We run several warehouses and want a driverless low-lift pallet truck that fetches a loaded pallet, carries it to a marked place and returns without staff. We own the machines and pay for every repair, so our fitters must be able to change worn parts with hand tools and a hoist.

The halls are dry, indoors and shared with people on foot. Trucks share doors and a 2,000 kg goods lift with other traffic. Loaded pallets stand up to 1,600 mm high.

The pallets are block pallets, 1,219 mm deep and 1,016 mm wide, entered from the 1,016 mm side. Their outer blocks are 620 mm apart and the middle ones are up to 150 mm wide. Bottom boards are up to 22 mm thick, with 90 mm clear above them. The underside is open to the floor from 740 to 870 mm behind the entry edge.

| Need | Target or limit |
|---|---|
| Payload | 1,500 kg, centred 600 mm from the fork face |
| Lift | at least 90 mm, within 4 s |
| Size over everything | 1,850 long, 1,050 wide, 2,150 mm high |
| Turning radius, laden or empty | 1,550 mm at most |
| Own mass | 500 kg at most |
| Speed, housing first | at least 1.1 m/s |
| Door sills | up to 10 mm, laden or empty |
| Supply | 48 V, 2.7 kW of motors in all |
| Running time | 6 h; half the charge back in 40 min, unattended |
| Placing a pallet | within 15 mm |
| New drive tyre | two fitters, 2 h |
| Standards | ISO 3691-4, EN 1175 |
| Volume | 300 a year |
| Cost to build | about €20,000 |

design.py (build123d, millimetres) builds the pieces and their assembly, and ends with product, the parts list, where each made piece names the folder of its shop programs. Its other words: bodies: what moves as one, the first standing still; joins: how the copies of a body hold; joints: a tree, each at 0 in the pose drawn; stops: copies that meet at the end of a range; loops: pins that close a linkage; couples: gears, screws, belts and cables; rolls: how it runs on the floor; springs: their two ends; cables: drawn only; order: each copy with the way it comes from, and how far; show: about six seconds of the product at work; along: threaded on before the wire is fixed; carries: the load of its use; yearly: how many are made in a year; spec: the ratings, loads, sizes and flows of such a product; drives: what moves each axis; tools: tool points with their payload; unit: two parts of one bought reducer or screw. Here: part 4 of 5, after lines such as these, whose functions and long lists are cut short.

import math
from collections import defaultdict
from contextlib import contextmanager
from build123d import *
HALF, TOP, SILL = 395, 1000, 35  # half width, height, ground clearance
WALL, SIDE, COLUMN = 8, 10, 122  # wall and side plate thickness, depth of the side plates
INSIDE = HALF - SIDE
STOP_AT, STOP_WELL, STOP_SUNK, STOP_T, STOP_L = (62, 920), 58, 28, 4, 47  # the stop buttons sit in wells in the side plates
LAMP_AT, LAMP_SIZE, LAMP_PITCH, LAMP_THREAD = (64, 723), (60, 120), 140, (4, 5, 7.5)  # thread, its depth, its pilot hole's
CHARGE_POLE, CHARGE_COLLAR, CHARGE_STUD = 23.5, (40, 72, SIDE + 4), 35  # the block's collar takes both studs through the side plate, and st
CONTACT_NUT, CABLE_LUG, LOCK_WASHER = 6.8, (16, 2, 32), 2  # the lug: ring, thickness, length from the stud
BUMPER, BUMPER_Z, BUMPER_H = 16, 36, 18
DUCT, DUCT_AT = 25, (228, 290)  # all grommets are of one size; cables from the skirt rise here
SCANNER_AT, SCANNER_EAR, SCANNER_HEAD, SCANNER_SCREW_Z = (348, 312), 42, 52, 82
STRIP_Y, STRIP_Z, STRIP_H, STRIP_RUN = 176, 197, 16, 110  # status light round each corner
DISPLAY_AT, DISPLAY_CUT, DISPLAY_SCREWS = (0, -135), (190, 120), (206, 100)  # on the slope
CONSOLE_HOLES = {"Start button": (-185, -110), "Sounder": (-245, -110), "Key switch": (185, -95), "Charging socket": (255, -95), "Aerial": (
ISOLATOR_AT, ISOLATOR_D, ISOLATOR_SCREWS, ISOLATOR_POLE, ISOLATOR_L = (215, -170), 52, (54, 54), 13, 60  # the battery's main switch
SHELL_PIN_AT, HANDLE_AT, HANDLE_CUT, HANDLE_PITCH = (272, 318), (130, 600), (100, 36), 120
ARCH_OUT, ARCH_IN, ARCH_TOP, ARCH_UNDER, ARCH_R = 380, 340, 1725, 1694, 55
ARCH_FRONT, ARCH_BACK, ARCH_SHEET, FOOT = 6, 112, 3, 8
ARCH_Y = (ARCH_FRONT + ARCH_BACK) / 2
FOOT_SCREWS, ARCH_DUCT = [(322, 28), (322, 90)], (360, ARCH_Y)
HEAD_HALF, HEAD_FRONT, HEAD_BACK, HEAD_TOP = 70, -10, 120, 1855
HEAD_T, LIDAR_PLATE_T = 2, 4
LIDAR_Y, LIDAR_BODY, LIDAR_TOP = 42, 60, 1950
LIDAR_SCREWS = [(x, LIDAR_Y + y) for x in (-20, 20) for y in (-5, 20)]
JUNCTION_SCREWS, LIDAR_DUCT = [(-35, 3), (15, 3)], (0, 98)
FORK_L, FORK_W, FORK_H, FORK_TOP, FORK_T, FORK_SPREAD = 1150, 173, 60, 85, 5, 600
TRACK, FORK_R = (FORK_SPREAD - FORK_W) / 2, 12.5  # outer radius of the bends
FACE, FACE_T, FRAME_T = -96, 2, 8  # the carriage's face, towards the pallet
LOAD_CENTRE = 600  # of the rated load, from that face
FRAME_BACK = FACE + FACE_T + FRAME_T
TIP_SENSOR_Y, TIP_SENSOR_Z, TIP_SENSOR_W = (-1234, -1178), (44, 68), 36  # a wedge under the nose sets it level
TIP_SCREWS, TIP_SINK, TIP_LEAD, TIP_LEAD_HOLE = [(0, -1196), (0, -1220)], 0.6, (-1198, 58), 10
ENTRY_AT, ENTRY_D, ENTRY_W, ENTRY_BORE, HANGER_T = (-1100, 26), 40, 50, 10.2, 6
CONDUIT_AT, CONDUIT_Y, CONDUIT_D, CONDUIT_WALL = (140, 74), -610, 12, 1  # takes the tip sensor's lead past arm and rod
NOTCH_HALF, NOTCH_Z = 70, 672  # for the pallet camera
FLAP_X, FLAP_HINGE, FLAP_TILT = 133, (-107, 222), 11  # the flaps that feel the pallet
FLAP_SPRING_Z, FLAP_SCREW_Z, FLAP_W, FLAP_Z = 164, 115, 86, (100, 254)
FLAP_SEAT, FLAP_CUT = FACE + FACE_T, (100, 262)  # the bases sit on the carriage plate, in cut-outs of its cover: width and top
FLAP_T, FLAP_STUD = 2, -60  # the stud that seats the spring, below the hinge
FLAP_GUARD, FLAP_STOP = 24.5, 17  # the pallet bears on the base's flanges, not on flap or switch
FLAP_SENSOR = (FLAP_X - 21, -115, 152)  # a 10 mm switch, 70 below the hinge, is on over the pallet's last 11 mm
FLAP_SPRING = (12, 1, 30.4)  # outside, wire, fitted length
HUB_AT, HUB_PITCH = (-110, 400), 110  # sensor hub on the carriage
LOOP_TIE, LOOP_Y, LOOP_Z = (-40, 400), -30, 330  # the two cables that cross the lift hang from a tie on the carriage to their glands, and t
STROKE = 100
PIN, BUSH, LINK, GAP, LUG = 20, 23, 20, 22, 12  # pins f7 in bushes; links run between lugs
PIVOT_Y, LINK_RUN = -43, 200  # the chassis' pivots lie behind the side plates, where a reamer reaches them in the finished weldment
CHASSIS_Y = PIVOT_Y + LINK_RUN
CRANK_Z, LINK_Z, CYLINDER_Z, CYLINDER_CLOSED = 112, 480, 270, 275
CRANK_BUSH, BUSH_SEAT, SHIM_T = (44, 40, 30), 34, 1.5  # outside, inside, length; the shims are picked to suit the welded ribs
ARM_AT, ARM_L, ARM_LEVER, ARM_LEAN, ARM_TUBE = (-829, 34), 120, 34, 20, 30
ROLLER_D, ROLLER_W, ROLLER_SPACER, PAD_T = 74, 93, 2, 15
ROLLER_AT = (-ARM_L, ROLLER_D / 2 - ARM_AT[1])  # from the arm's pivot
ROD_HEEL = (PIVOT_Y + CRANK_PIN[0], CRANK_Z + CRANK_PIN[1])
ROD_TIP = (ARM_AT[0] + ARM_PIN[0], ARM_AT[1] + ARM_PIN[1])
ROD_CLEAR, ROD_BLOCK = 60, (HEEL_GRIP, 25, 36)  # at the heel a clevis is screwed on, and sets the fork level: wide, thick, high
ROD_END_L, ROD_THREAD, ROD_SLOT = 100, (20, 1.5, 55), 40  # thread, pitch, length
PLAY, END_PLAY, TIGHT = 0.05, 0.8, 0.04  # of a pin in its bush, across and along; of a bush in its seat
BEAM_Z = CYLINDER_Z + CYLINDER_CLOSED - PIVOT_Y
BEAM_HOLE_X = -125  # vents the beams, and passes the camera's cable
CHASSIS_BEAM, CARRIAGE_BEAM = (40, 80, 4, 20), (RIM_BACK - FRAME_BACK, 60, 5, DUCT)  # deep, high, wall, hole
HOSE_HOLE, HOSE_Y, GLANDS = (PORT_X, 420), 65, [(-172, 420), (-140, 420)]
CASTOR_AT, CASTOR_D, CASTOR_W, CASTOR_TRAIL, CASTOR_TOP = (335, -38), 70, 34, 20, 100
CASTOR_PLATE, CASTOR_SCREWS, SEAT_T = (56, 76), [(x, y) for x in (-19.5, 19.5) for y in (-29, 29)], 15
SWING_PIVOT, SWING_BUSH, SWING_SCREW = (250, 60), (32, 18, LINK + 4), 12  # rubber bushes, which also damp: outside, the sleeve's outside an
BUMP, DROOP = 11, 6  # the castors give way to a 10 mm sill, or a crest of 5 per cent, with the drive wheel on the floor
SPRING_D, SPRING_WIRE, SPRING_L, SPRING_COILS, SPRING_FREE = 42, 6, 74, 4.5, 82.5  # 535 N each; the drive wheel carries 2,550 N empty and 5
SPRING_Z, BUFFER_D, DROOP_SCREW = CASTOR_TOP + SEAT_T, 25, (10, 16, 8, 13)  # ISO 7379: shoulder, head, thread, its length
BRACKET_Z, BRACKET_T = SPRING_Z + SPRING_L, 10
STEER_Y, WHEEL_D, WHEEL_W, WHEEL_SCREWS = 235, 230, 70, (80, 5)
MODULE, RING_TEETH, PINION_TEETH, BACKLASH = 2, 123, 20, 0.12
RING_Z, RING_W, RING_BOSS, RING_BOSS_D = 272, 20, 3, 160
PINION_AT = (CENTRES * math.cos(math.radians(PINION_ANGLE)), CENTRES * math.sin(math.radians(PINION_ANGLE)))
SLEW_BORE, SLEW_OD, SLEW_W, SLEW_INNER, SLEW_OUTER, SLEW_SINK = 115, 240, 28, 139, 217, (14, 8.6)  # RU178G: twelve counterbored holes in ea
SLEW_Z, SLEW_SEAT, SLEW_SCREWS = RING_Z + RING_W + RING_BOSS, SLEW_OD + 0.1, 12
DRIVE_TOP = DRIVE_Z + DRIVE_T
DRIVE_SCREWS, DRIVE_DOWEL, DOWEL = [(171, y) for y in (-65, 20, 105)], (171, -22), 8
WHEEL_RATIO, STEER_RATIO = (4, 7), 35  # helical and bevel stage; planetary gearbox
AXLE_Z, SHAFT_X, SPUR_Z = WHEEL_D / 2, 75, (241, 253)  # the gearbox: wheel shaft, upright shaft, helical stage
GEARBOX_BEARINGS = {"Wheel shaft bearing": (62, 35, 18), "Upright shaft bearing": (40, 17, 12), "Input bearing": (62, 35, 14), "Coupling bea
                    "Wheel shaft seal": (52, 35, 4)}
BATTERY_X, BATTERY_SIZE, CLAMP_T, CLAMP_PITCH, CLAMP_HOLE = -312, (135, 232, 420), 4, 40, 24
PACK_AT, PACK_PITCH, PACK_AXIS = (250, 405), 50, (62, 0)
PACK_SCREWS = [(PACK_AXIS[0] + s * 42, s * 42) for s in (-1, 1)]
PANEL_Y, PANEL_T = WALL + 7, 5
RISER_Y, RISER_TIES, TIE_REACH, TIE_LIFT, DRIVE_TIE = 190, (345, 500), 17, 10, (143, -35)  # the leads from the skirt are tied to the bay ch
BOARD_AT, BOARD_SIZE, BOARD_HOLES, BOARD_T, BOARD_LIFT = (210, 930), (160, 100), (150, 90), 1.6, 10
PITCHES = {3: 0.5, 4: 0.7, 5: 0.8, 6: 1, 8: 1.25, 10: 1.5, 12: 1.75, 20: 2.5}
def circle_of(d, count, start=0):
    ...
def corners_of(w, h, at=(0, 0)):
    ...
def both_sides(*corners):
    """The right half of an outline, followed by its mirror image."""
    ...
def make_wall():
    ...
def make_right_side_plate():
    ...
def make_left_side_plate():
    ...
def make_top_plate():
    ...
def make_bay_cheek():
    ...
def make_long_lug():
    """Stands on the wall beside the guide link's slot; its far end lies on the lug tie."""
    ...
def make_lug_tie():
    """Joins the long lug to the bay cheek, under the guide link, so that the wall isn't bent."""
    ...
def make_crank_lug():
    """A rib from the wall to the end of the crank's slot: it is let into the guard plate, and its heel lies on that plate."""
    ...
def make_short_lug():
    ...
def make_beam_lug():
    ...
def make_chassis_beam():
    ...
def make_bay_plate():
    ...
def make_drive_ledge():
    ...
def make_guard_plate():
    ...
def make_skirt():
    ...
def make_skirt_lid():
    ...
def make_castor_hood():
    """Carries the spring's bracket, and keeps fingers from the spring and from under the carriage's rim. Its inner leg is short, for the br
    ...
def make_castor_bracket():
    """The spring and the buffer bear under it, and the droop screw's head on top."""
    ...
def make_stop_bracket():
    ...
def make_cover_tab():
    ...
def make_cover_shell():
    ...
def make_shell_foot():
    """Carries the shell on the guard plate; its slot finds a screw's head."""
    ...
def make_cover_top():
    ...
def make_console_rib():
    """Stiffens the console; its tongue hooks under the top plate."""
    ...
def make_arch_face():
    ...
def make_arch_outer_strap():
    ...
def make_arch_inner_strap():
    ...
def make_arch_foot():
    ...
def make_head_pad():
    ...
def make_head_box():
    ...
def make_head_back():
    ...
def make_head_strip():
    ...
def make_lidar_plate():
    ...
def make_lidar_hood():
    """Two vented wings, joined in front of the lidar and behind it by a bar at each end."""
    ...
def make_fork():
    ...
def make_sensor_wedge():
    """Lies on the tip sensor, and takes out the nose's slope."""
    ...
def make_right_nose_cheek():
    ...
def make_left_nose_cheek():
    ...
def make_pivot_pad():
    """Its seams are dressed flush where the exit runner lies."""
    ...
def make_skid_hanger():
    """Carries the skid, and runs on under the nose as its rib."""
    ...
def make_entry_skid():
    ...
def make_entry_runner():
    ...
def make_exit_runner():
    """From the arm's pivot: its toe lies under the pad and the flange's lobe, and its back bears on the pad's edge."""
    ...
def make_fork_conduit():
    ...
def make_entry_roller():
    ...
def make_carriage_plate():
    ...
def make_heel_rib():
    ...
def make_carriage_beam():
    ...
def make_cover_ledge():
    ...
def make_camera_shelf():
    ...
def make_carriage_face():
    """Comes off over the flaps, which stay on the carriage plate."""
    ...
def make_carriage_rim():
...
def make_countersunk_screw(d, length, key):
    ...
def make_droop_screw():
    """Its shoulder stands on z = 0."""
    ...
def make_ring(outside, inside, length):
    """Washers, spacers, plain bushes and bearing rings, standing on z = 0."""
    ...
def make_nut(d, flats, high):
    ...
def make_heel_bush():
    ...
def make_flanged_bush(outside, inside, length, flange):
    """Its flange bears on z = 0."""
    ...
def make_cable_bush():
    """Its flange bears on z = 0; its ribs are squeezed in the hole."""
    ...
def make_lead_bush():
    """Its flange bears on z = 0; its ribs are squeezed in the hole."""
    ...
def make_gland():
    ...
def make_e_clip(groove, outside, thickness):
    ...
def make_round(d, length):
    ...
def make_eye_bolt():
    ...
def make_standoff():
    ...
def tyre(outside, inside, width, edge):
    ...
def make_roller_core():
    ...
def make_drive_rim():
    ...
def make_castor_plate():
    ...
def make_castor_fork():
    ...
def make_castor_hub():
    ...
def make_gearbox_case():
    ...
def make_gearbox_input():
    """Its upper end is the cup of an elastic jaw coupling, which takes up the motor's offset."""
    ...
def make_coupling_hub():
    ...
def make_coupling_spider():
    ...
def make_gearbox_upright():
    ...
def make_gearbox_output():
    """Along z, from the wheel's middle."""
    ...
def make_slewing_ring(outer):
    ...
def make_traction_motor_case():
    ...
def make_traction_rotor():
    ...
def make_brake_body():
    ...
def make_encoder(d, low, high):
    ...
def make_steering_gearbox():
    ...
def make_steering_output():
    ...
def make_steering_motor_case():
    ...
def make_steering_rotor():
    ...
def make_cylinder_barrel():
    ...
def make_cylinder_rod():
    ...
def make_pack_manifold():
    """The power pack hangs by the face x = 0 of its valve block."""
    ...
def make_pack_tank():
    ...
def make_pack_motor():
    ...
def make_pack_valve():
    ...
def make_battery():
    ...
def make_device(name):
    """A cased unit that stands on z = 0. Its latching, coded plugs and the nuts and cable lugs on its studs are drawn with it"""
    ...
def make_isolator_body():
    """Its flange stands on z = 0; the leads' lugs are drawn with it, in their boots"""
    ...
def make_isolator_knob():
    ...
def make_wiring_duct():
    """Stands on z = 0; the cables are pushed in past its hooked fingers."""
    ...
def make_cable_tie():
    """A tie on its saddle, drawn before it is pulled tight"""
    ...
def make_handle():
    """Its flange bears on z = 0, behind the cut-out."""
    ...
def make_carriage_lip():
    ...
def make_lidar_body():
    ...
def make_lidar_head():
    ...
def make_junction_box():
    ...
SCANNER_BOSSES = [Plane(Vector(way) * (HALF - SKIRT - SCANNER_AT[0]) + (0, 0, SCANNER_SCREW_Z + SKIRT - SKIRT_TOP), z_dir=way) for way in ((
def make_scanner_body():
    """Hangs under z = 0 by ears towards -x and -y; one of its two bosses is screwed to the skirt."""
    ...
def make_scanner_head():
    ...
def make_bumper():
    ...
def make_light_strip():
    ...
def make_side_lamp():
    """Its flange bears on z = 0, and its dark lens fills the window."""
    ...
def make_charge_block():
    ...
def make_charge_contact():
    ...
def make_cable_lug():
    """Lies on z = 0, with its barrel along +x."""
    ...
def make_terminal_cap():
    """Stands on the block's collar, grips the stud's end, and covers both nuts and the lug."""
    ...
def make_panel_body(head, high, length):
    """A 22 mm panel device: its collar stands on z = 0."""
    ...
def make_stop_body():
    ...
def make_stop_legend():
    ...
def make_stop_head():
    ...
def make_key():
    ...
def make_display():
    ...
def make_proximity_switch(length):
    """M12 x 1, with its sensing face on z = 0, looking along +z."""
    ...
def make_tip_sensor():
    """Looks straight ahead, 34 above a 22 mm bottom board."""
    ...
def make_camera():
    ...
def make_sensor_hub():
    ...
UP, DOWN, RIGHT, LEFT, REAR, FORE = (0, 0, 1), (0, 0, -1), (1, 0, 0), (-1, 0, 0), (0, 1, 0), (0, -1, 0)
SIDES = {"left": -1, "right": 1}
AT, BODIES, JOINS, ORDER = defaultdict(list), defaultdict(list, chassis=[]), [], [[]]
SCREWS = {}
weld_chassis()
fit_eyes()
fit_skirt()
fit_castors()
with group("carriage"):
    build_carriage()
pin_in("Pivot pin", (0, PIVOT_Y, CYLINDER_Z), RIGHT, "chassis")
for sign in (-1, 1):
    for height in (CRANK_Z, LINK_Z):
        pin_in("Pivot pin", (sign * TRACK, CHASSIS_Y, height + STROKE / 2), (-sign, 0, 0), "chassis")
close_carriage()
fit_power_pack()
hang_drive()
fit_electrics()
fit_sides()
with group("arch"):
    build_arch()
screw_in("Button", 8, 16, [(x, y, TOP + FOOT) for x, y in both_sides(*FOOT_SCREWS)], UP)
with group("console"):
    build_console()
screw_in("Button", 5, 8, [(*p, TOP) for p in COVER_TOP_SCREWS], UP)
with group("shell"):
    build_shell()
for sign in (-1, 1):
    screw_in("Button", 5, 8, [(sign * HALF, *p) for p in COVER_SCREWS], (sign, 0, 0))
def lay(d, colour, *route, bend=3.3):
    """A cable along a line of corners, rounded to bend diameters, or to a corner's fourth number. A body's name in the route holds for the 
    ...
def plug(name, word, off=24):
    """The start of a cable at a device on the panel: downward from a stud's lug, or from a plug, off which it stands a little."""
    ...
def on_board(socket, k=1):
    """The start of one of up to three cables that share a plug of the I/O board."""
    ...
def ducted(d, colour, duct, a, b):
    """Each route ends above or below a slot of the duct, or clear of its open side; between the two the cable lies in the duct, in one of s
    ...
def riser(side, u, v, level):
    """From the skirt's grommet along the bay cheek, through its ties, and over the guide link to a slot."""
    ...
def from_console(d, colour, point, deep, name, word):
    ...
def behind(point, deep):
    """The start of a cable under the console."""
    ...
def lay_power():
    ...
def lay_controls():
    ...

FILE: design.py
def lay_feedback():
    """The leads of both motors rise through the ducts' middle slot."""
    z = DRIVE_TOP + 140
    ducted(6, "green", "signal", [(-30, STEER_Y - 85, z), (-30, STEER_Y - 100, z), (0, 28, z)], plug("Traction drive", "feedback"))
    for word, out, z, level in (("brake", 60, 192, 82), ("traction_encoder", 39, 226, 70)):
        ducted(5, "yellow", "signal", [(0, STEER_Y - out, DRIVE_TOP + z), (0, level, DRIVE_TOP + z)], plug("Safety controller", word))
    for d, colour, u, out, z, level, target in ((6, "green", -14, 44, 160, 44, ("Steering drive", "feedback")), (5, "yellow", 0, 35, 198, 58, ("Safety controller", "steering_encoder"))):
        x, z = PINION_AT[0] + u, DRIVE_TOP + z
        ducted(d, colour, "signal", [(x, STEER_Y + PINION_AT[1] - out, z), (x, level, z), (x, level, 592), (0, level, 592)], plug(*target))


def lay_sides():
    safety, (x, y) = "Safety controller", DUCT_AT
    ducted(5, "grey", "signal", [(HALF, COLUMN + 30, BUMPER_Z + BUMPER_H / 2), (x - 4, COLUMN + 30, 45), (x - 4, y - 4, 45), (x - 4, y - 4, 182), *riser(1, -3, -4, 80)], plug(safety, "bumper"))
    for side, s in SIDES.items():
        ducted(6, "yellow", "signal", [(s * (SCANNER_AT[0] - 32), y + 4, 62), (s * (x + 4), y + 4, 62), (s * (x + 4), y + 4, 174), *riser(s, 0, 4, 90)], plug(safety, f"{side}_scanner"))
        ducted(4, "yellow", "signal", [(s * (HALF - STOP_SUNK + 0.5 - STOP_L), *STOP_AT), (s * 300, *STOP_AT)], plug(safety, f"{side}_stop"))
        ducted(4, "grey", "signal", [(s * (INSIDE - 18), *LAMP_AT), (s * 340, *LAMP_AT)], on_board(side, 0))
        loop = [(s * 305, 283.5, STRIP_Z), *[(s * u, 335, z) for u, z in ((262, STRIP_Z), (262, 450), (220, 450), (220, 192))]]  # lets the shell draw back 500, to where its plug is in reach
        ducted(4, "grey", "signal", [(s * 321, 302.5, STRIP_Z), *loop, *riser(s, 3, -4, 70)], on_board(side))
    from_console(6, "black", DISPLAY_AT, 30, "Navigation computer", "display")
    for name, deep, end in (("Aerial", 20, ("Navigation computer", "aerial")), ("Start button", 40, (safety, "start")), ("Key switch", 45, ("Converter", "key"))):
        from_console(4, "grey", CONSOLE_HOLES[name], deep, *end)
    lay(4, "grey", *behind(CONSOLE_HOLES["Sounder"], 40), *on_board("right", 2)[1::-1])


def lay_lidar():
    lay(5, "black", (0, LIDAR_Y + 38, HEAD_TOP + 22), (*LIDAR_DUCT, HEAD_TOP + 22), (*LIDAR_DUCT, HEAD_TOP - 26), (0, 23, HEAD_TOP - 26))
    run = ARCH_UNDER + ARCH_SHEET + 9
    for s, x, y, name in ((-1, -34, 2, "Navigation computer"), (1, -20, 14, "Converter")):  # data down the left leg, 24 V down the right; the spare length of each is coiled
        coil = [(u, 10 + 12 * s + 2.2 * k, z + 5 * s) for k, (u, z) in enumerate(((-56, 1762), (5, 1740), (58, 1775), (30, 1812), (-40, 1806), (-52, 1762), (5, 1752), (54, 1775), (45, 1816)))]
        ducted(6, "black", "signal", [(x, y, HEAD_TOP - LIDAR_PLATE_T - 30), *coil, (-s * 2, ARCH_Y + s * 4, 1795), (-s * 2, ARCH_Y + s * 4, run),
                                      (s * 338, ARCH_Y, run + 2), (s * ARCH_DUCT[0], ARCH_Y, run - 20), (s * ARCH_DUCT[0], ARCH_Y, 979), (s * 340, 34, 957)], plug(name, "lidar"))


def lay_carriage():
    x, z = HUB_AT
    under, (tie_x, tie_z) = z - 46, LOOP_TIE
    fore, aft = [(tie_x, FRAME_BACK + TIE_LIFT + s * 3.5) for s in (-1, 1)]  # the two lie one behind the other in the tie
    trunk = [(x + 25, FRAME_BACK + 13, z + 35), (*fore, z + 35), (*fore, tie_z)]
    hole = (BEAM_HOLE_X, FRAME_BACK + CARRIAGE_BEAM[0] / 2)
    camera = [(0, -62, NOTCH_Z + 16), (0, -38, NOTCH_Z + 16), (-80, -38, NOTCH_Z + 16), (*hole, NOTCH_Z + 10), (*hole, BEAM_Z - 20), (*aft, z + 70), (*aft, tie_z)]
    for d, colour, route, (gland, high), level, target in ((7, "grey", trunk, GLANDS[0], 58, ("Safety controller", "carriage")), (6, "green", camera, GLANDS[1], 44, ("Navigation computer", "camera"))):
        legs = route[-1][:2], (gland, LOOP_Y)
        radius = math.dist(*legs) / 2 - 1
        hanging = [*[(*leg, LOOP_Z - radius, radius) for leg in legs], (gland, LOOP_Y, high)]  # a loop of cable for continuous flexing takes up the lift
        ducted(d, colour, "signal", ["carriage", *route, "chassis", *hanging, (gland, 58, high), (gland, 58, 572), (-200, level, 606)], plug(*target))
    for s, u in ((-1, -18), (1, 6)):
        v, w = s * FLAP_SENSOR[0], FLAP_SENSOR[2]
        lay(4, "grey", "carriage", (v, FLAP_SENSOR[1] + 40, w), (v, -55, w), (v, -55, w + 28), *([(85, -79, w + 28), (x + u, -79, w + 28)] if s > 0 else [(x + u, -79, 245)]), (x + u, -79, under))
        lay(4, "grey", "carriage", (s * (TRACK - 18), *TIP_LEAD), (s * (TRACK - 48), *TIP_LEAD), (s * CONDUIT_AT[0], -1130, CONDUIT_AT[1]), (s * CONDUIT_AT[0], -79, CONDUIT_AT[1]), (s * 152, -79, 150),
            *([(152, -74, w + 40), (x + u + 10, -74, w + 40)] if s > 0 else [(-152, -74, 200), (x + u + 10, -72, 260)]), (x + u + 10, -73, under))


lay_power()
lay_controls()
lay_feedback()
lay_sides()
lay_lidar()
lay_carriage()


def copies(piece, shape):
    return [place * shape for place in AT[piece]]


if __name__ == "__main__":
    assembly = Compound(children=[
        *copies("Wall", make_wall()),  # Wall
        *copies("Long lug", make_long_lug()),  # Long lug
        *copies("Lug tie", make_lug_tie()),  # Lug tie
        *copies("Crank lug", make_crank_lug()),  # Crank lug
        *copies("Short lug", make_short_lug()),  # Short lug
        *copies("Beam lug", make_beam_lug()),  # Beam lug
        *copies("Chassis beam", make_chassis_beam()),  # Chassis beam
        *copies("Bay cheek", make_bay_cheek()),  # Bay cheek
        *copies("Drive ledge", make_drive_ledge()),  # Drive ledge
        *copies("Left side plate", make_left_side_plate()),  # Left side plate
        *copies("Stop bracket", make_stop_bracket()),  # Stop bracket
        *copies("Cover tab", make_cover_tab()),  # Cover tab
        *copies("Castor bracket", make_castor_bracket()),  # Castor bracket
        *copies("Castor hood", make_castor_hood()),  # Castor hood
        *copies("Right side plate", make_right_side_plate()),  # Right side plate
        *copies("Top plate", make_top_plate()),  # Top plate
        *copies("Bay plate", make_bay_plate()),  # Bay plate
        *copies("Guard plate", make_guard_plate()),  # Guard plate
        *copies("Skirt lid", make_skirt_lid()),  # Skirt lid
        *copies("Skirt", make_skirt()),  # Skirt
        *copies("Cable bush", make_cable_bush()),  # Cable bush
        *copies("Lead bush", make_lead_bush()),  # Lead bush
        *copies("Cable gland", make_gland()),  # Cable gland
        *copies("Scanner body", make_scanner_body()),  # Scanner body
        *copies("Scanner head", make_scanner_head()),  # Scanner head
        *copies("Cap screw M5x10", make_cap_screw(5, 10)),  # Cap screw M5x10
        *copies("Cable tie", make_cable_tie()),  # Cable tie
        *copies("Cap screw M8x10", make_cap_screw(8, 10)),  # Cap screw M8x10
        *copies("Castor beam", make_castor_beam()),  # Castor beam
        *copies("Castor arm", make_castor_arm()),  # Castor arm
        *copies("Castor seat", make_castor_seat()),  # Castor seat
        *copies("Axle bush", make_ring(SWING_BUSH[0] + TIGHT, SWING_BUSH[1], LINK)),  # Axle bush
        *copies("Axle bush sleeve", make_ring(SWING_BUSH[1], SWING_SCREW + 0.2, SWING_BUSH[2])),  # Axle bush sleeve
        *copies("Cap screw M12x35", make_cap_screw(12, 35)),  # Cap screw M12x35
        *copies("Castor plate", make_castor_plate()),  # Castor plate
        *copies("Castor fork", make_castor_fork()),  # Castor fork
        *copies("Castor hub", make_castor_hub()),  # Castor hub
        *copies("Castor tyre", tyre(CASTOR_D, 48, CASTOR_W, 4)),  # Castor tyre
        *copies("Castor spring", make_castor_spring()),  # Castor spring
        *copies("Castor buffer", make_ring(BUFFER_D, DROOP_SCREW[0] - 0.4, SPRING_L - BUMP)),  # Castor buffer
        *copies("Droop screw", make_droop_screw()),  # Droop screw
        *copies("Bumper", make_bumper()),  # Bumper
        *copies("Proximity switch", make_proximity_switch(40)),  # Proximity switch
        *copies("Switch nut", make_nut(12, 18, 6)),  # Switch nut
        *copies("Pack manifold", make_pack_manifold()),  # Pack manifold
        *copies("Pack valve", make_pack_valve()),  # Pack valve
        *copies("Pack motor", make_pack_motor()),  # Pack motor
        *copies("Cap screw M6x20", make_cap_screw(6, 20)),  # Cap screw M6x20
        *copies("Pack tank", make_pack_tank()),  # Pack tank
        *copies("Countersunk screw M10x30", make_countersunk_screw(10, 30, 6)),  # Countersunk screw M10x30
        *copies("Dowel", make_round(DOWEL + 0.012, 30)),  # Dowel
        *copies("Cap screw M10x25", make_cap_screw(10, 25)),  # Cap screw M10x25
        *copies("Gearbox case", make_gearbox_case()),  # Gearbox case
        *copies("Gearbox input", make_gearbox_input()),  # Gearbox input
        *copies("Gearbox upright shaft", make_gearbox_upright()),  # Gearbox upright shaft
        *copies("Gearbox output", make_gearbox_output()),  # Gearbox output
        *copies("Wheel shaft seal", make_ring(*GEARBOX_BEARINGS["Wheel shaft seal"])),  # Wheel shaft seal
        *copies("Wheel shaft bearing", make_ring(*GEARBOX_BEARINGS["Wheel shaft bearing"])),  # Wheel shaft bearing
        *copies("Upright shaft bearing", make_ring(*GEARBOX_BEARINGS["Upright shaft bearing"])),  # Upright shaft bearing
        *copies("Input bearing", make_ring(*GEARBOX_BEARINGS["Input bearing"])),  # Input bearing
        *copies("Coupling bearing", make_ring(*GEARBOX_BEARINGS["Coupling bearing"])),  # Coupling bearing
        *copies("Coupling spider", make_coupling_spider()),  # Coupling spider
        *copies("Coupling hub", make_coupling_hub()),  # Coupling hub
        *copies("Steering gear", make_steering_gear()),  # Steering gear
        *copies("Drive plate", make_drive_plate()),  # Drive plate
        *copies("Slewing inner ring", make_slewing_ring(False)),  # Slewing inner ring
        *copies("Slewing outer ring", make_slewing_ring(True)),  # Slewing outer ring
        *copies("Cap screw M8x30", make_cap_screw(8, 30)),  # Cap screw M8x30
        *copies("Cap screw M8x55", make_cap_screw(8, 55)),  # Cap screw M8x55
        *copies("Drive rim", make_drive_rim()),  # Drive rim
        *copies("Drive tyre", tyre(WHEEL_D, 184, WHEEL_W, 8)),  # Drive tyre
        *copies("Zero switch", make_proximity_switch(95)),  # Zero switch
        *copies("Traction motor case", make_traction_motor_case()),  # Traction motor case
        *copies("Traction stator", make_ring(116, 70, 112)),  # Traction stator
        *copies("Traction motor bearing", make_ring(52, 25, 15)),  # Traction motor bearing
        *copies("Brake", make_brake_body()),  # Brake
        *copies("Traction encoder", make_encoder(62, 213, 243)),  # Traction encoder
        *copies("Traction rotor", make_traction_rotor()),  # Traction rotor
        *copies("Brake disc", make_ring(78, 14, 8.4)),  # Brake disc
        *copies("Encoder magnet", make_ring(34, 14, 8)),  # Encoder magnet
        *copies("Cap screw M8x25", make_cap_screw(8, 25)),  # Cap screw M8x25
        *copies("Steering gearbox", make_steering_gearbox()),  # Steering gearbox
        *copies("Steering motor case", make_steering_motor_case()),  # Steering motor case
        *copies("Steering stator", make_ring(52, 29, 70)),  # Steering stator
        *copies("Steering encoder", make_encoder(54, 185, 212)),  # Steering encoder
        *copies("Steering rotor", make_steering_rotor()),  # Steering rotor
        *copies("Steering output", make_steering_output()),  # Steering output
        *copies("Steering pinion", make_steering_pinion()),  # Steering pinion
        *copies("Pinion washer", make_ring(24, 6.6, 2)),  # Pinion washer
        *copies("Bush", make_ring(BUSH + TIGHT, PIN, LINK)),  # Bush
        *copies("Cap screw M10x35", make_cap_screw(10, 35)),  # Cap screw M10x35
        *copies("Carriage plate", make_carriage_plate()),  # Carriage plate
        *copies("Carriage beam", make_carriage_beam()),  # Carriage beam
        *copies("Camera shelf", make_camera_shelf()),  # Camera shelf
        *copies("Fork", make_fork()),  # Fork
        *copies("Fork conduit", make_fork_conduit()),  # Fork conduit
        *copies("Right nose cheek", make_right_nose_cheek()),  # Right nose cheek
        *copies("Pivot pad", make_pivot_pad()),  # Pivot pad
        *copies("Left nose cheek", make_left_nose_cheek()),  # Left nose cheek
        *copies("Skid hanger", make_skid_hanger()),  # Skid hanger
        *copies("Entry skid", make_entry_skid()),  # Entry skid
        *copies("Heel rib", make_heel_rib()),  # Heel rib
        *copies("Cover ledge", make_cover_ledge()),  # Cover ledge
        *copies("Crank tube", make_crank_tube()),  # Crank tube
        *copies("Crank", make_crank()),  # Crank
        *copies("Crank bush", make_ring(CRANK_BUSH[0] + TIGHT, *CRANK_BUSH[1:])),  # Crank bush
        *copies("Crank shim", make_ring(50, CRANK_BUSH[1] + 0.2, SHIM_T)),  # Crank shim
        *copies("Crank stub", make_crank_stub()),  # Crank stub
        *copies("Circlip", make_ring(23, 19, 1.15)),  # Circlip
        *copies("Flanged bush", make_flanged_bush(BUSH, PIN, PAD_T + FORK_T, 30)),  # Flanged bush
        *copies("Arm tube", make_arm_tube()),  # Arm tube
        *copies("Arm cheek", make_arm_cheek()),  # Arm cheek
        *copies("Roller core", make_roller_core()),  # Roller core
        *copies("Roller tyre", tyre(ROLLER_D, 58, ROLLER_W, 3)),  # Roller tyre
        *copies("Roller bearing outer ring", make_ring(47, 28.7, 14)),  # Roller bearing outer ring
        *copies("Roller bearing inner ring", make_ring(28.6, 20, 14)),  # Roller bearing inner ring
        *copies("Roller spacer", make_roller_spacer()),  # Roller spacer
        *copies("Roller axle", make_roller_axle()),  # Roller axle
        *copies("Push rod", make_push_rod()),  # Push rod
        *copies("Rod end", make_rod_end()),  # Rod end
        *copies("Rod eye", make_rod_eye()),  # Rod eye
        *copies("Rod nut", make_nut(20, 30, 10)),  # Rod nut
        *copies("Rod block", make_rod_block()),  # Rod block
        *copies("Rod cheek", make_rod_cheek()),  # Rod cheek
        *copies("Heel bush", make_heel_bush()),  # Heel bush
        *copies("Heel pin", make_heel_pin()),  # Heel pin
        *copies("Heel circlip", make_ring(29, 23.9, 1.15)),  # Heel circlip
        *copies("Pivot pin", make_pivot_pin()),  # Pivot pin
        *copies("Arm pivot", make_arm_pivot()),  # Arm pivot
        *copies("Spring pin", make_ring(6 + TIGHT, 3.6, ARM_TUBE)),  # Spring pin
        *copies("Entry roller", make_entry_roller()),  # Entry roller
        *copies("Entry axle", make_entry_axle()),  # Entry axle
        *copies("Entry clip", make_e_clip(8, 16, 1)),  # Entry clip
        *copies("Entry runner", make_entry_runner()),  # Entry runner
        *copies("Exit runner", make_exit_runner()),  # Exit runner
        *copies("Tip sensor", make_tip_sensor()),  # Tip sensor
        *copies("Sensor wedge", make_sensor_wedge()),  # Sensor wedge
        *copies("Countersunk screw M4x16", make_countersunk_screw(4, 16, 2.5)),  # Countersunk screw M4x16
        *copies("Countersunk screw M4x12", make_countersunk_screw(4, 12, 2.5)),  # Countersunk screw M4x12
        *copies("Guide link", make_guide_link()),  # Guide link
        *copies("Cylinder barrel", make_cylinder_barrel()),  # Cylinder barrel
        *copies("Cylinder rod", make_cylinder_rod()),  # Cylinder rod
        *copies("Sensor hub", make_sensor_hub()),  # Sensor hub
        *copies("Cap screw M4x10", make_cap_screw(4, 10)),  # Cap screw M4x10
        *copies("Pallet camera", make_camera()),  # Pallet camera
        *copies("Carriage face", make_carriage_face()),  # Carriage face
        *copies("Carriage rim", make_carriage_rim()),  # Carriage rim
        *copies("Carriage lip", make_carriage_lip()),  # Carriage lip
        *copies("Button screw M5x8", make_button_screw(5, 8)),  # Button screw M5x8
        *copies("Button screw M6x10", make_button_screw(6, 10)),  # Button screw M6x10
        *copies("Flap base", make_flap_base()),  # Flap base
        *copies("Button screw M5x12", make_button_screw(5, 12)),  # Button screw M5x12
        *copies("Flap stop", make_ring(10, 5.3, FLAP_STOP)),  # Flap stop
        *copies("Flap switch", make_proximity_switch(40)),  # Flap switch
        *copies("Button screw M5x25", make_button_screw(5, 25)),  # Button screw M5x25
        *copies("Flap spring", make_flap_spring()),  # Flap spring
        *copies("Left flap", make_left_flap()),  # Left flap
        *copies("Flap stud", make_round(4, 10)),  # Flap stud
        *copies("Flap pin", make_flap_pin()),  # Flap pin
        *copies("Flap clip", make_e_clip(4, 9, 0.7)),  # Flap clip
        *copies("Right flap", make_right_flap()),  # Right flap
        *copies("Side lamp", make_side_lamp()),  # Side lamp
        *copies("Cap screw M4x8", make_cap_screw(4, 8)),  # Cap screw M4x8
        *copies("Battery", make_battery()),  # Battery
        *copies("Battery clamp", make_battery_clamp()),  # Battery clamp
        *copies("Cap screw M6x12", make_cap_screw(6, 12)),  # Cap screw M6x12
        *copies("Electrical panel", make_electrical_panel()),  # Electrical panel
        *copies("Wiring duct", make_wiring_duct()),  # Wiring duct
        *copies("Navigation computer", make_device("Navigation computer")),  # Navigation computer
        *copies("Safety controller", make_device("Safety controller")),  # Safety controller
        *copies("Main fuse", make_device("Main fuse")),  # Main fuse
        *copies("Traction drive", make_device("Traction drive")),  # Traction drive
        *copies("Steering drive", make_device("Steering drive")),  # Steering drive
        *copies("Converter", make_device("Converter")),  # Converter
        *copies("Minus bar", make_device("Minus bar")),  # Minus bar
        *copies("Main contactor", make_device("Main contactor")),  # Main contactor
        *copies("Precharge relay", make_device("Precharge relay")),  # Precharge relay
        *copies("Branch fuse", make_device("Branch fuse")),  # Branch fuse
        *copies("Pump contactor", make_device("Pump contactor")),  # Pump contactor
        *copies("Charge contactor", make_device("Charge contactor")),  # Charge contactor
        *copies("Socket relay", make_device("Socket relay")),  # Socket relay
        *copies("Standoff", make_standoff()),  # Standoff
        *copies("IO board", make_io_board()),  # IO board
        *copies("Cap screw M3x6", make_cap_screw(3, 6)),  # Cap screw M3x6
        *copies("Panel spacer", make_ring(10, 5.3, PANEL_Y - WALL)),  # Panel spacer
        *copies("Button screw M5x20", make_button_screw(5, 20)),  # Button screw M5x20
        *copies("Cap screw M5x20", make_cap_screw(5, 20)),  # Cap screw M5x20
        *copies("Eye bolt", make_eye_bolt()),  # Eye bolt
        *copies("Eye nut", make_nut(20, 30, 18)),  # Eye nut
        *copies("Stop legend", make_stop_legend()),  # Stop legend
        *copies("Stop button body", make_stop_body()),  # Stop button body
        *copies("Stop button head", make_stop_head()),  # Stop button head
        *copies("Panel nut", make_ring(29, 22, 6)),  # Panel nut
        *copies("Charge block", make_charge_block()),  # Charge block
        *copies("Charge contact", make_charge_contact()),  # Charge contact
        *copies("Contact nut", make_nut(8, 13, CONTACT_NUT)),  # Contact nut
        *copies("Cable lug", make_cable_lug()),  # Cable lug
        *copies("Lock washer", make_ring(14.8, 8.1, LOCK_WASHER)),  # Lock washer
        *copies("Terminal cap", make_terminal_cap()),  # Terminal cap
        *copies("Cap screw M6x30", make_cap_screw(6, 30)),  # Cap screw M6x30
        *copies("Arch outer strap", make_arch_outer_strap()),  # Arch outer strap
        *copies("Head pad", make_head_pad()),  # Head pad
        *copies("Arch face", make_arch_face()),  # Arch face
        *copies("Arch inner strap", make_arch_inner_strap()),  # Arch inner strap
        *copies("Arch foot", make_arch_foot()),  # Arch foot
        *copies("Head box", make_head_box()),  # Head box

        *copies("Head strip", make_head_strip()),  # Head strip
        *copies("Head back", make_head_back()),  # Head back
        *copies("Lidar plate", make_lidar_plate()),  # Lidar plate
        *copies("Lidar body", make_lidar_body()),  # Lidar body
        *copies("Lidar head", make_lidar_head()),  # Lidar head
        *copies("Lidar junction box", make_junction_box()),  # Lidar junction box
        *copies("Lidar hood", make_lidar_hood()),  # Lidar hood
        *copies("Button screw M4x6", make_button_screw(4, 6)),  # Button screw M4x6
        *copies("Button screw M8x16", make_button_screw(8, 16)),  # Button screw M8x16
        *copies("Cover shell", make_cover_shell()),  # Cover shell
        *copies("Cover top", make_cover_top()),  # Cover top
        *copies("Console rib", make_console_rib()),  # Console rib
        *copies("Shell foot", make_shell_foot()),  # Shell foot
        *copies("Handle", make_handle()),  # Handle
        *copies("Light strip", make_light_strip()),  # Light strip
        *copies("Display", make_display()),  # Display
        *copies("Isolator body", make_isolator_body()),  # Isolator body
        *copies("Isolator knob", make_isolator_knob()),  # Isolator knob
        *copies("Start button", make_panel_body(29.5, 12, 40)),  # Start button
        *copies("Sounder", make_panel_body(30, 10, 40)),  # Sounder
        *copies("Key switch", make_panel_body(30, 9, 45)),  # Key switch
        *copies("Key", make_key()),  # Key
        *copies("Charging socket", make_panel_body(32, 14, 40)),  # Charging socket
        *copies("Aerial", make_panel_body(70, 18, 20)),  # Aerial
    ])

# ================================================================ The product
CLAMP_PAIR = [(s * CLAMP_PITCH / 2, CLAMP_HOLE) for s in (-1, 1)]
LOAD_ROLLER = "load roller 74 x 93, polyurethane 95 Shore A on steel, 900 kg"
DRIVE_WHEEL = "drive wheel 230 x 70, polyurethane on iron, 1100 kg"
CASTOR = "low swivel castor 70 x 34, polyurethane, 350 kg"
GEARBOX = "helical-bevel wheel gearbox 28:1, 365 N m peak, oil bath, with an elastic jaw coupling for a 22 mm shaft, 0.2 mm offset"
SLEWING_BEARING = "sealed crossed roller bearing RU178G 115 x 240 x 28, both rings counterbored, static 135 kN"
TRACTION_MOTOR = "servo motor 48 V 1.5 kW, 5 N m, 3000 rpm, with hand-released 4 N m spring brake 24 V and two-channel magnetic safety encoder"
STEERING_MOTOR = "servo motor 48 V 400 W, 1.27 N m, 3000 rpm, with two-channel absolute safety encoder and planetary gearbox 35:1"
CYLINDER = "welded lift cylinder, bore 40, rod 25, stroke 100, 180 bar, with narrow eyes and burst valve"
LIDAR = "navigation lidar 24 V 5 W, 360 degrees, 30 m"
SCANNER = "safety laser scanner 24 V 4 W, 270 degrees, 3 m protective field"
CHARGE_PLATE = "charging contact plate, two poles, 60 V 50 A"
STOP_BUTTON = "one-piece emergency stop button 22 mm, 40 mm head, twist release, 2 NC contacts 24 V 3 A"
KEY_SWITCH = "one-piece key switch 22 mm, off and on, 60 V 3 A"
ISOLATOR = "battery isolator 60 V 200 A, off and on, lockable, for a 53 mm hole"
AXLE_BUSH = "bonded rubber pivot bush 12 x 32, outer sleeve 20 long, inner 24"
CRANK_SWING = 2 * math.degrees(math.atan2(STROKE / 2, LINK_RUN))
ARM_SWING, CYLINDER_SWING = 55, 1.1  # the cylinder leans most at half lift
SWING_REACH = SWING_PIVOT[0] - CASTOR_AT[1]
AXLE_DOWN, AXLE_UP = -math.degrees(DROOP / (SWING_REACH + 7)), math.degrees(BUMP / (SWING_REACH + 10))  # the fore edges of screw head and buffer meet first
PINION = (PINION_AT[0], STEER_Y + PINION_AT[1], RING_Z)
ROLLER_Y = ARM_AT[0] + ROLLER_AT[0]


def made(material, finish, *names, **more):
    return {name: {"folder": name.lower().replace(" ", "_"), "material": material, "finish": finish, **more} for name in names}


def unit(name, material, finish, grams, **more):
    return {"bought": name, "material": material, "finish": finish, "grams": grams, **more}


def tapped(d, places, mouth, end, plane=Plane.XY, pitch=None, outside=False):
    return [{"male": outside, "d": d, "pitch": pitch or PITCHES[d], "from": list(plane.from_local_coords((*p, mouth))), "to": list(plane.from_local_coords((*p, end)))} for p in places]


def male(d, tip, root, pitch=None):
    return tapped(d, [(0, 0)], root, tip, pitch=pitch, outside=True)


def hinge(name, on, moves, at, axis, span=None, **more):
    return {"name": name, "type": "hinge", "on": on, "moves": moves, "at": list(at), "axis": list(axis), **({"range": span} if span else {}), **more}


def pinned(a, b, at):
    return {"between": [a, b], "at": list(at), "axis": list(RIGHT)}


def side_joints(side, s):
    x, castor = s * TRACK, s * CASTOR_AT[0]
    return [hinge(f"{side} link", "carriage", f"{side} link", (x, PIVOT_Y, LINK_Z), LEFT, [0, CRANK_SWING]),
            hinge(f"{side} arm", "carriage", f"{side} arm", (x, *ARM_AT), RIGHT, [0, ARM_SWING]),
            hinge(f"{side} rod", "cranks", f"{side} rod", (x, *ROD_HEEL), RIGHT, [0, CRANK_SWING]),
            hinge(f"{side} roller", f"{side} arm", f"{side} roller", (x, ROLLER_Y, ROLLER_D / 2), RIGHT),
            hinge(f"{side} entry roller", "carriage", f"{side} entry roller", (x, *ENTRY_AT), RIGHT),
            hinge(f"{side} flap", "carriage", f"{side} flap", (s * FLAP_X, *FLAP_HINGE), RIGHT, [0, FLAP_TILT]),
            hinge(f"{side} castor", "castor axle", f"{side} castor", (castor, CASTOR_AT[1], 80), UP),
            hinge(f"{side} castor wheel", f"{side} castor", f"{side} castor wheel", (castor, CASTOR_AT[1] - CASTOR_TRAIL, CASTOR_D / 2), RIGHT)]


product = {
    "name": "Autonomous pallet mover",
    "yearly": 300,
    "pieces": {
        **made("structural steel S355", "#242424 paint", "Wall", "Right side plate", "Left side plate", "Bay cheek", "Long lug", "Lug tie", "Crank lug", "Short lug", "Beam lug", "Chassis beam",
               "Drive ledge", "Castor beam", "Castor arm", "Castor seat", "Pivot pad", "Carriage plate", "Heel rib", "Carriage beam", "Crank", "Crank tube", "Guide link", "Push rod",
               "Rod eye", "Rod cheek", "Arm cheek", "Arm tube", "Fork", "Drive plate"),
        **made("structural steel S355", "#242424 paint", "Rod end", threads=male(ROD_THREAD[0], ROD_END_L, ROD_END_L - ROD_THREAD[2], ROD_THREAD[1])),
        **made("structural steel S355", "#242424 paint", "Rod block", threads=tapped(ROD_THREAD[0], [(0, 0)], 0, ROD_BLOCK[1], pitch=ROD_THREAD[1])),
        **made("mild steel S235", "#242424 paint", "Top plate", "Bay plate", "Guard plate", "Skirt", "Skirt lid", "Castor hood", "Castor bracket", "Stop bracket", "Cover tab",
               "Arch foot", "Head pad", "Head strip", "Lidar plate", "Fork conduit", "Right nose cheek", "Left nose cheek", "Skid hanger", "Entry skid", "Cover ledge", "Camera shelf"),
        **made("steel DC01", "#242424 paint", "Arch face", "Arch outer strap", "Arch inner strap", "Head box", "Head back", "Lidar hood", "Carriage face", "Carriage rim",
               "Flap base"),
        **made("steel DC01", "#8a8280 paint", "Cover shell", "Cover top", "Console rib"),
        **made("mild steel S235", "#8a8280 paint", "Shell foot"),
        **made("steel DC01", "#55565a paint", "Right flap", "Left flap"),
        **made("acetal (POM)", "black plastic", "Entry roller", "Entry runner", "Exit runner"),
        **made("alloy steel 42CrMo4", "chrome", "Pivot pin", "Heel pin", "Roller axle", "Crank stub"),
        **made("hardened shaft steel", "chrome", "Arm pivot"),
        **made("aluminium 6061-T6", "aluminium", "Sensor wedge"),
        **made("steel DC01", "zinc steel", "Roller spacer"),
        **made("alloy steel 42CrMo4", "blackened steel", "Steering gear", "Steering pinion"),
        **made("free-cutting steel 11SMnPb30", "zinc steel", "Entry axle", "Flap pin"),
        **made("spring steel", "blackened steel", "Castor spring"),
        **made("stainless steel 304", "stainless steel", "Flap spring"),
        **made("mild steel S235", "zinc steel", "Battery clamp", "Electrical panel"),
        **made("FR4", "green", "IO board"),
        "Countersunk screw M4x12": {"bought": "ISO10642 M4x12"},
        "Countersunk screw M4x16": {"bought": "ISO10642 M4x16"},
        "Countersunk screw M10x30": {"bought": "ISO10642 M10x30"},
        "Cable gland": {"bought": "GLAND M16"},
        "Eye nut": {"bought": "ISO4032 M20"},
        "Switch nut": {"bought": "ISO4035 M12x1"},
        "Rod nut": {"bought": "ISO4035 M20x1.5"},
        "Dowel": {"bought": "ISO2338 8x30"},
        "Flap stud": {"bought": "STUD M4x10"},
        "Entry clip": {"bought": "DIN6799 8"},
        "Flap clip": {"bought": "DIN6799 4"},
        "Roller bearing outer ring": {"bought": "BEARING 6204"},
        "Roller bearing inner ring": {"bought": "BEARING 6204"},
        "Circlip": unit("two-turn spiral circlip 20 x 1.15, for the DIN 471 groove 19 x 1.3", "spring steel", "blackened spring steel", 1.2),
        "Bush": unit("wrapped composite bush 20 x 23 x 20", "mild steel strip with sintered bronze and PTFE lining", "tin-plated steel", 15),
        "Heel circlip": unit("two-turn spiral circlip 25 x 1.15, for the DIN 471 groove 23.9 x 1.3", "spring steel", "blackened spring steel", 1.9),
        "Heel bush": unit("wrapped composite bush 25 x 28 x 20", "mild steel strip with sintered bronze and PTFE lining", "tin-plated steel", 19),
        "Crank bush": unit("wrapped composite bush 40 x 44 x 30", "mild steel strip with sintered bronze and PTFE lining", "tin-plated steel", 60),
        "Crank shim": unit("shim ring DIN 988 40 x 50 x 1.5", "steel", "steel", 8.3),
        "Axle bush": unit(AXLE_BUSH, "steel", "zinc steel", 35),
        "Axle bush sleeve": unit(AXLE_BUSH, "steel", "zinc steel", 26),
        "Castor buffer": unit("elastomer bump stop 25 x 63, a push fit on a 10 mm rod, 90 Shore A", "urethane rubber", "yellow rubber", 31),
        "Droop screw": unit("shoulder screw 10 x 90, M8, ISO 7379, 12.9", "steel", "blackened steel", 70, threads=male(DROOP_SCREW[2], -DROOP_SCREW[3], 0)),
        "Carriage lip": unit("self-adhesive sealing lip 35 x 2, by the metre", "rubber EPDM", "black rubber", 150),
        "Handle": unit("recessed handle 100 x 36, fixed by two M4", "PA6", "black plastic", 45, threads=tapped(4, both_sides((HANDLE_PITCH / 2, 0)), 0, -6)),
        "Wiring duct": unit("slotted wiring duct 60 x 80, 700 long", "PVC", "grey plastic", 220),
        "Cable tie": unit("cable tie 4.8 on a saddle for an M5 screw", "PA6", "black plastic", 1),
        "Flanged bush": unit("flanged composite bush 20 x 23 x 21.5, flange 30", "mild steel strip with sintered bronze and PTFE lining", "tin-plated steel", 20),
        "Cable bush": unit("ribbed push-in grommet for a 25 mm hole, 21 inside, 14 long", "rubber EPDM", "black rubber", 3),
        "Lead bush": unit("ribbed push-in grommet for a 10 mm hole, 6 inside, 7 long", "rubber EPDM", "black rubber", 0.5),
        "Spring pin": unit("spring pin ISO 8752 6 x 30", "spring steel", "blackened spring steel", 4),
        "Pinion washer": unit("large washer DIN 440 M6, 24 x 2, zinc steel", "steel", "zinc steel", 6),
        "Panel spacer": unit("aluminium round spacer M5 x 7, plain, outside 10", "aluminium", "aluminium", 1.1),
        "Flap stop": unit("aluminium round spacer M5 x 17, plain, outside 10", "aluminium", "aluminium", 2.6),
        "Standoff": unit("hexagon standoff M3 x 10 with a stud of 6", "brass", "nickel", 2, threads=male(3, -6, 0) + tapped(3, [(0, 0)], BOARD_LIFT, 3)),
        "Panel nut": unit("panel nut M22 x 1.5", "PA6", "grey plastic", 4, threads=tapped(22, [(0, 0)], 0, 6, pitch=1.5)),
        "Eye bolt": unit("eye bolt DIN580 M20, 1200 kg, steel C15E, painted red", "steel", "#b01420 paint", 450, threads=male(20, -30, 0)),
        "Roller core": unit(LOAD_ROLLER, "steel", "steel", 790),
        "Roller tyre": unit(LOAD_ROLLER, "polyurethane", "#c9a58c plastic", 180),
        "Drive rim": unit(DRIVE_WHEEL, "cast iron", "steel", 4200),
        "Drive tyre": unit(DRIVE_WHEEL, "polyurethane", "#c0281e plastic", 1250),
        "Castor plate": unit(CASTOR, "steel", "zinc steel", 560, threads=tapped(8, CASTOR_SCREWS, CASTOR_TOP, CASTOR_TOP - 10)),
        "Castor fork": unit(CASTOR, "steel", "zinc steel", 230),
        "Castor hub": unit(CASTOR, "steel", "grey paint", 400),
        "Castor tyre": unit(CASTOR, "polyurethane", "#b08d58 plastic", 80),
        "Gearbox case": unit(GEARBOX, "cast iron", "grey paint", 13500, threads=tapped(8, circle_of(SLEW_INNER, SLEW_SCREWS), RING_Z, RING_Z - 15)),
        "Gearbox input": unit(GEARBOX, "steel", "steel", 640),
        "Coupling hub": unit(GEARBOX, "steel", "steel", 130),
        "Coupling spider": unit(GEARBOX, "polyurethane", "yellow plastic", 11),
        "Coupling bearing": unit(GEARBOX, "bearing steel", "steel", 260),
        "Gearbox upright shaft": unit(GEARBOX, "steel", "steel", 1200),
        "Gearbox output": unit(GEARBOX, "steel", "steel", 2900, threads=tapped(10, circle_of(*WHEEL_SCREWS), 10, 25)),
        "Wheel shaft bearing": unit(GEARBOX, "bearing steel", "steel", 220),
        "Upright shaft bearing": unit(GEARBOX, "bearing steel", "steel", 65),
        "Input bearing": unit(GEARBOX, "bearing steel", "steel", 150),
        "Wheel shaft seal": unit(GEARBOX, "rubber NBR", "black rubber", 10),
        "Slewing inner ring": unit(SLEWING_BEARING, "bearing steel", "ground steel", 2830),
        "Slewing outer ring": unit(SLEWING_BEARING, "bearing steel", "ground steel", 3970),
        "Traction motor case": unit(TRACTION_MOTOR, "aluminium", "black paint", 2600),
        "Traction stator": unit(TRACTION_MOTOR, "electrical steel", "copper", 3900),
        "Traction motor bearing": unit(TRACTION_MOTOR, "bearing steel", "steel", 130),
        "Traction rotor": unit(TRACTION_MOTOR, "steel", "steel", 2400),
        "Brake": unit(TRACTION_MOTOR, "steel", "zinc steel", 1400),
        "Brake disc": unit(TRACTION_MOTOR, "aluminium", "grey paint", 110),
        "Traction encoder": unit(TRACTION_MOTOR, "PA6", "black plastic", 90),
        "Encoder magnet": unit(TRACTION_MOTOR, "ferrite", "dark grey paint", 25),
        "Steering gearbox": unit(STEERING_MOTOR, "steel", "aluminium", 1200),
        "Steering output": unit(STEERING_MOTOR, "steel", "steel", 650, threads=tapped(6, [(0, 0)], RING_Z - DRIVE_TOP, RING_Z - DRIVE_TOP + 17)),
        "Steering motor case": unit(STEERING_MOTOR, "aluminium", "black paint", 480),
        "Steering stator": unit(STEERING_MOTOR, "electrical steel", "copper", 560),
        "Steering rotor": unit(STEERING_MOTOR, "steel", "steel", 330),
        "Steering encoder": unit(STEERING_MOTOR, "PA6", "black plastic", 70),
        "Cylinder barrel": unit(CYLINDER, "steel", "black paint", 2000),
        "Cylinder rod": unit(CYLINDER, "steel, hard chromed", "chrome", 1250),
        "Pack manifold": unit("power pack valve block with 2.2 l/min gear pump, check valve, 160 bar relief and flow regulator", "aluminium", "aluminium", 3000, threads=tapped(6, PACK_SCREWS, 30, 10) + tapped(6, PACK_SCREWS, -30, -10) + tapped(20, [(0, 0)], 116, 96, Plane.YZ, 1.5) + tapped(10, [(s * PACK_PITCH / 2, 0) for s in (-1, 1)], 0, 22, Plane.YZ)),
        "Pack tank": unit("power pack oil tank 1 l, filled", "HDPE", "white plastic", 1100),
        "Pack motor": unit("pump motor 48 V 800 W", "steel", "black paint", 4600),
        "Pack valve": unit("solenoid lowering valve 24 V 12 W, normally closed, with hand override and 300 micron screen", "steel", "black plastic", 300, threads=tapped(20, [(0, 0)], 116, 98, Plane.YZ, 1.5, outside=True)),
        "Battery": unit("cased LiFePO4 battery 51.2 V 40 Ah, 100 A, 200 A for 10 s, with management board, protection, thermistors and a 125 A fuse", "steel", "#2a4a7a paint", 23000, threads=tapped(6, CLAMP_PAIR, BATTERY_SIZE[2], BATTERY_SIZE[2] - 12) + tapped(6, CLAMP_PAIR, -BATTERY_SIZE[1], 12 - BATTERY_SIZE[1], Plane.XZ)),
        "Navigation computer": unit("fanless navigation computer 24 V 40 W, Ethernet, CAN and WLAN", "aluminium", "aluminium", 1500),
        "Safety controller": unit("safety controller 24 V 10 W, two channels, PL d, with speed and angle monitor and a safe brake output", "PC", "yellow plastic", 600),
        "Main fuse": unit("fuse block 80 V with fuses of 100 A, 50 A, 25 A and 10 A", "PBT", "black plastic", 160),
        "Branch fuse": unit("fuse block 80 V with fuses of 80 A, 40 A and 20 A", "PBT", "black plastic", 140),
        "Precharge relay": unit("precharge relay 48 V with a 22 ohm 50 W resistor and its 3 A fuse, coil 24 V", "PBT", "grey plastic", 150),
        "Traction drive": unit("servo drive 48 V, 50 A to the motor and 120 A peak, 70 A at most from the battery, with safe torque off and 24 V logic supply", "aluminium", "black paint", 1100),
        "Steering drive": unit("servo drive 48 V 15 A, 36 A peak, with safe torque off and 24 V logic supply", "aluminium", "black paint", 500),
        "Converter": unit("DC converter 48 V to 24 V 12 A, with fused outputs", "aluminium", "aluminium", 550),
        "Minus bar": unit("covered bus bar 150 A", "PBT", "black plastic", 160),
        "Main contactor": unit("main contactor 48 V 100 A, coil 24 V", "PBT", "grey plastic", 420),
        "Pump contactor": unit("pump contactor 48 V 50 A, coil 24 V", "PBT", "grey plastic", 380),
        "Charge contactor": unit("two-pole charge contactor 48 V 50 A, coil 24 V", "PBT", "grey plastic", 560),
        "Socket relay": unit("power relay 60 V 30 A, normally open, coil 12 V", "PBT", "grey plastic", 120),
        "Isolator body": unit(ISOLATOR, "PBT", "black plastic", 230, threads=tapped(4, corners_of(*ISOLATOR_SCREWS), 0, 9)),
        "Isolator knob": unit(ISOLATOR, "PA6", "red plastic", 18),
        "Lidar body": unit(LIDAR, "aluminium", "#9a968c paint", 190, threads=tapped(4, [(x, y - LIDAR_Y) for x, y in LIDAR_SCREWS], 0, 9)),
        "Lidar head": unit(LIDAR, "PC", "black plastic", 40),
        "Lidar junction box": unit("lidar interface box 24 V, Ethernet", "ABS", "#303030 plastic", 70, threads=tapped(4, JUNCTION_SCREWS, 0, -9)),
        "Scanner body": unit(SCANNER, "aluminium", "black paint", 380, threads=[thread for boss in SCANNER_BOSSES for thread in tapped(5, [(0, 0)], 0, -10, boss)]),
        "Scanner head": unit(SCANNER, "PC", "black plastic", 60),
        "Bumper": unit("self-adhesive safety edge 16 x 20, 24 V, with 8.2 kohm end resistor", "rubber EPDM", "black rubber", 380),
        "Light strip": unit("flexible RGB LED strip 24 V 3 W in a silicone diffuser", "silicone", "#ff9088 plastic", 45),
        "Side lamp": unit("LED turn lamp 24 V 3 W with smoked lens", "PC", "black plastic", 150),
        "Charge block": unit(CHARGE_PLATE, "PA6", "#1c1c1c plastic", 370),
        "Charge contact": unit(CHARGE_PLATE, "brass", "#c8b590 paint", 155, threads=male(8, -CHARGE_STUD, -CHARGE_COLLAR[2] + 4)),
        "Contact nut": {"bought": "ISO4032 M8"},
        "Cable lug": unit("tubular cable lug M8 for 10 mm2, with shrink sleeve", "copper", "tin-plated copper", 9),
        "Lock washer": unit("spring lock washer M8, DIN 127 B, 8.1 x 14.8 x 2", "zinc steel", "zinc steel", 1.6),
        "Terminal cap": unit("push-on insulating cap for an M8 stud terminal", "rubber EPDM", "black rubber", 6),
        "Stop button body": unit(STOP_BUTTON, "PA6", "black plastic", 36, threads=male(22, -STOP_L, -0.5, 1.5)),
        "Stop button head": unit(STOP_BUTTON, "PA6", "red plastic", 14),
        "Stop legend": unit("yellow backing disc for 22 mm stop buttons", "PVC", "yellow plastic", 1.5),
        "Start button": unit("lit start and reset button 22 mm, 24 V 3 A", "PA6", "green plastic", 35, threads=male(22, -20, -0.5, 1.5)),
        "Key switch": unit(KEY_SWITCH, "PA6", "black plastic", 40, threads=male(22, -20, -0.5, 1.5)),
        "Key": unit(KEY_SWITCH, "brass", "nickel", 14),
        "Charging socket": unit("charging socket 22 mm with cap, two poles 60 V 25 A, a pilot contact, and a two-channel switch that the plug forces open", "PA6", "black plastic", 40, threads=male(22, -20, -0.5, 1.5)),
        "Sounder": unit("panel sounder 22 mm, 24 V 0.5 W", "PA6", "black plastic", 25, threads=male(22, -20, -0.5, 1.5)),
        "Aerial": unit("WLAN puck aerial, 22 mm stud", "ASA", "black plastic", 80, threads=male(22, -20, -0.5, 1.5)),
        "Display": unit("7 inch touch display 24 V 6 W", "ABS", "black plastic", 600, threads=tapped(4, corners_of(*DISPLAY_SCREWS), 0, 7.5)),
        "Proximity switch": unit("inductive proximity switch M12 x 40, 24 V PNP, 4 mm", "brass", "nickel", 25, threads=male(12, -40, 0, 1)),
        "Flap switch": unit("long-range inductive proximity switch M12 x 40, not flush, 24 V PNP, 10 mm", "brass", "nickel", 25, threads=male(12, -40, 0, 1)),
        "Zero switch": unit("inductive proximity switch M12 x 95, 24 V PNP, 4 mm", "brass", "nickel", 45, threads=male(12, -95, -58, 1)),
        "Tip sensor": unit("photoelectric safety distance sensor 24 V 1 W, 0.4 m, two outputs, PL d", "ABS", "black plastic", 50, threads=tapped(4, TIP_SCREWS, TIP_SENSOR_Z[1], TIP_SENSOR_Z[1] - 10)),
        "Pallet camera": unit("depth camera 24 V 5 W, Ethernet", "aluminium", "#10121c paint", 190),
        "Sensor hub": unit("sensor distribution box 24 V, four sockets with two signals each and a trunk cable", "PBT", "yellow plastic", 160),
        **{name: {"bought": f"{'ISO4762' if kind == 'Cap' else 'ISO7380'} M{d}x{length}", "finish": "zinc steel"} for name, (kind, d, length) in SCREWS.items()}},
    "bodies": dict(BODIES),
    "joins": JOINS,
    "joints": [
        hinge("cylinder", "chassis", "barrel", (0, PIVOT_Y, CYLINDER_Z), RIGHT, [0, CYLINDER_SWING]),
        {"name": "lift", "type": "slide", "on": "barrel", "moves": "piston", "at": [0, PIVOT_Y, CYLINDER_Z + 200], "axis": list(UP), "range": [0, STROKE]},
        hinge("carriage", "piston", "carriage", (0, PIVOT_Y, CYLINDER_Z + CYLINDER_CLOSED), LEFT, [0, CYLINDER_SWING]),
        hinge("cranks", "carriage", "cranks", (0, PIVOT_Y, CRANK_Z), LEFT, [0, CRANK_SWING]),
        hinge("steer", "chassis", "steering", (0, STEER_Y, SLEW_Z + SLEW_W / 2), UP, [-180, 180]),
        hinge("drive", "steering", "wheel", (0, STEER_Y, AXLE_Z), RIGHT),
        hinge("upright shaft", "steering", "upright shaft", (SHAFT_X, STEER_Y, 210), UP),
        hinge("traction rotor", "steering", "traction rotor", (0, STEER_Y, RING_Z), UP),
        hinge("pinion", "chassis", "pinion", PINION, UP),
        hinge("steering rotor", "chassis", "steering rotor", (*PINION[:2], DRIVE_TOP + 130), UP),
        hinge("castor axle", "chassis", "castor axle", (0, *SWING_PIVOT), LEFT, [AXLE_DOWN, AXLE_UP]),  # below 0, the springs push the castors into a dip of the floor
        *[joint for side, s in SIDES.items() for joint in side_joints(side, s)]],
    "loops": [pinned("cranks", "chassis", (0, CHASSIS_Y, CRANK_Z + STROKE / 2)),
              *[pinned(f"{side} link", "chassis", (s * TRACK, CHASSIS_Y, LINK_Z + STROKE / 2)) for side, s in SIDES.items()],
              *[pinned(f"{side} rod", f"{side} arm", (s * TRACK, *ROD_TIP)) for side, s in SIDES.items()]],
    "stops": [*[{"joint": "lift", "at": at, "between": ["Cylinder rod-1", "Cylinder barrel-1"]} for at in (0, STROKE)],
              *[{"joint": "castor axle", "at": at, "between": [f"{piece}-1", "Castor bracket-1"]} for at, piece in ((AXLE_UP, "Castor buffer"), (AXLE_DOWN, "Droop screw"))],
              *[{"joint": f"{side} flap", "at": at, "between": [f"{side.title()} flap-1", f"Flap base-{k + 1}"]} for k, side in enumerate(SIDES) for at in (0, FLAP_TILT)]],
    "couples": [{"follows": "pinion", "drive": "steer", "ratio": -RING_TEETH / PINION_TEETH, "between": ["Steering pinion-1", "Steering gear-1"]},
                {"follows": "steering rotor", "drive": "pinion", "ratio": STEER_RATIO, "between": ["Steering rotor-1", "Steering output-1"], "unit": True},
                {"follows": "upright shaft", "drive": "drive", "ratio": WHEEL_RATIO[1], "between": ["Gearbox upright shaft-1", "Gearbox output-1"], "unit": True},
                {"follows": "traction rotor", "drive": "upright shaft", "ratio": -WHEEL_RATIO[0], "between": ["Gearbox input-1", "Gearbox upright shaft-1"], "unit": True}],
    "springs": [*[{"copy": f"Castor spring-{k + 1}", "from": ["castor axle", [s * CASTOR_AT[0], CASTOR_AT[1], SPRING_Z]], "to": ["chassis", [s * CASTOR_AT[0], CASTOR_AT[1], BRACKET_Z]]}
                  for k, s in enumerate(SIDES.values())],
                *[{"copy": f"Flap spring-{k + 1}", "from": ["carriage", [s * FLAP_X, FLAP_SEAT - FLAP_T, FLAP_SPRING_Z]], "to": [f"{side} flap", [s * FLAP_X, FLAP_SEAT - FLAP_T - FLAP_SPRING[2], FLAP_SPRING_Z]]}
                  for k, (side, s) in enumerate(SIDES.items())]],
    "rolls": {"along": list(REAR), "driven_by": "drive",
              "wheels": [["drive", "Drive tyre-1"], *[[f"{side} {joint}", f"{tread}-{k + 1}"] for k, side in enumerate(SIDES) for joint, tread in (("roller", "Roller tyre"), ("castor wheel", "Castor tyre"))]]},
    "drives": [  # after losses: 5 N m x 28, 1.27 N m x 215, and 160 bar on a 40 mm bore
        {"joint": "drive", "by": ["Traction stator-1", "Traction rotor-1"], "rated": 125, "peak": 340, "speed": 643, "brake": True, "with": "steer"},
        {"joint": "steer", "by": ["Steering stator-1", "Steering rotor-1"], "rated": 240, "peak": 600, "speed": 84},
        {"joint": "lift", "by": ["Cylinder barrel-1", "Cylinder rod-1"], "rated": 18000, "peak": 20000, "speed": 29, "brake": True}],  # the check valve and the shut lowering valve are its brake
    "tools": [{"on": "Fork-1", "at": [0, FACE - LOAD_CENTRE, FORK_TOP], "payload_kg": 1500}],  # the load centre lies midway between the two forks, which share the load
    "carries": [{"on": ["Fork-1", "Fork-2"], "newtons": 14715}],
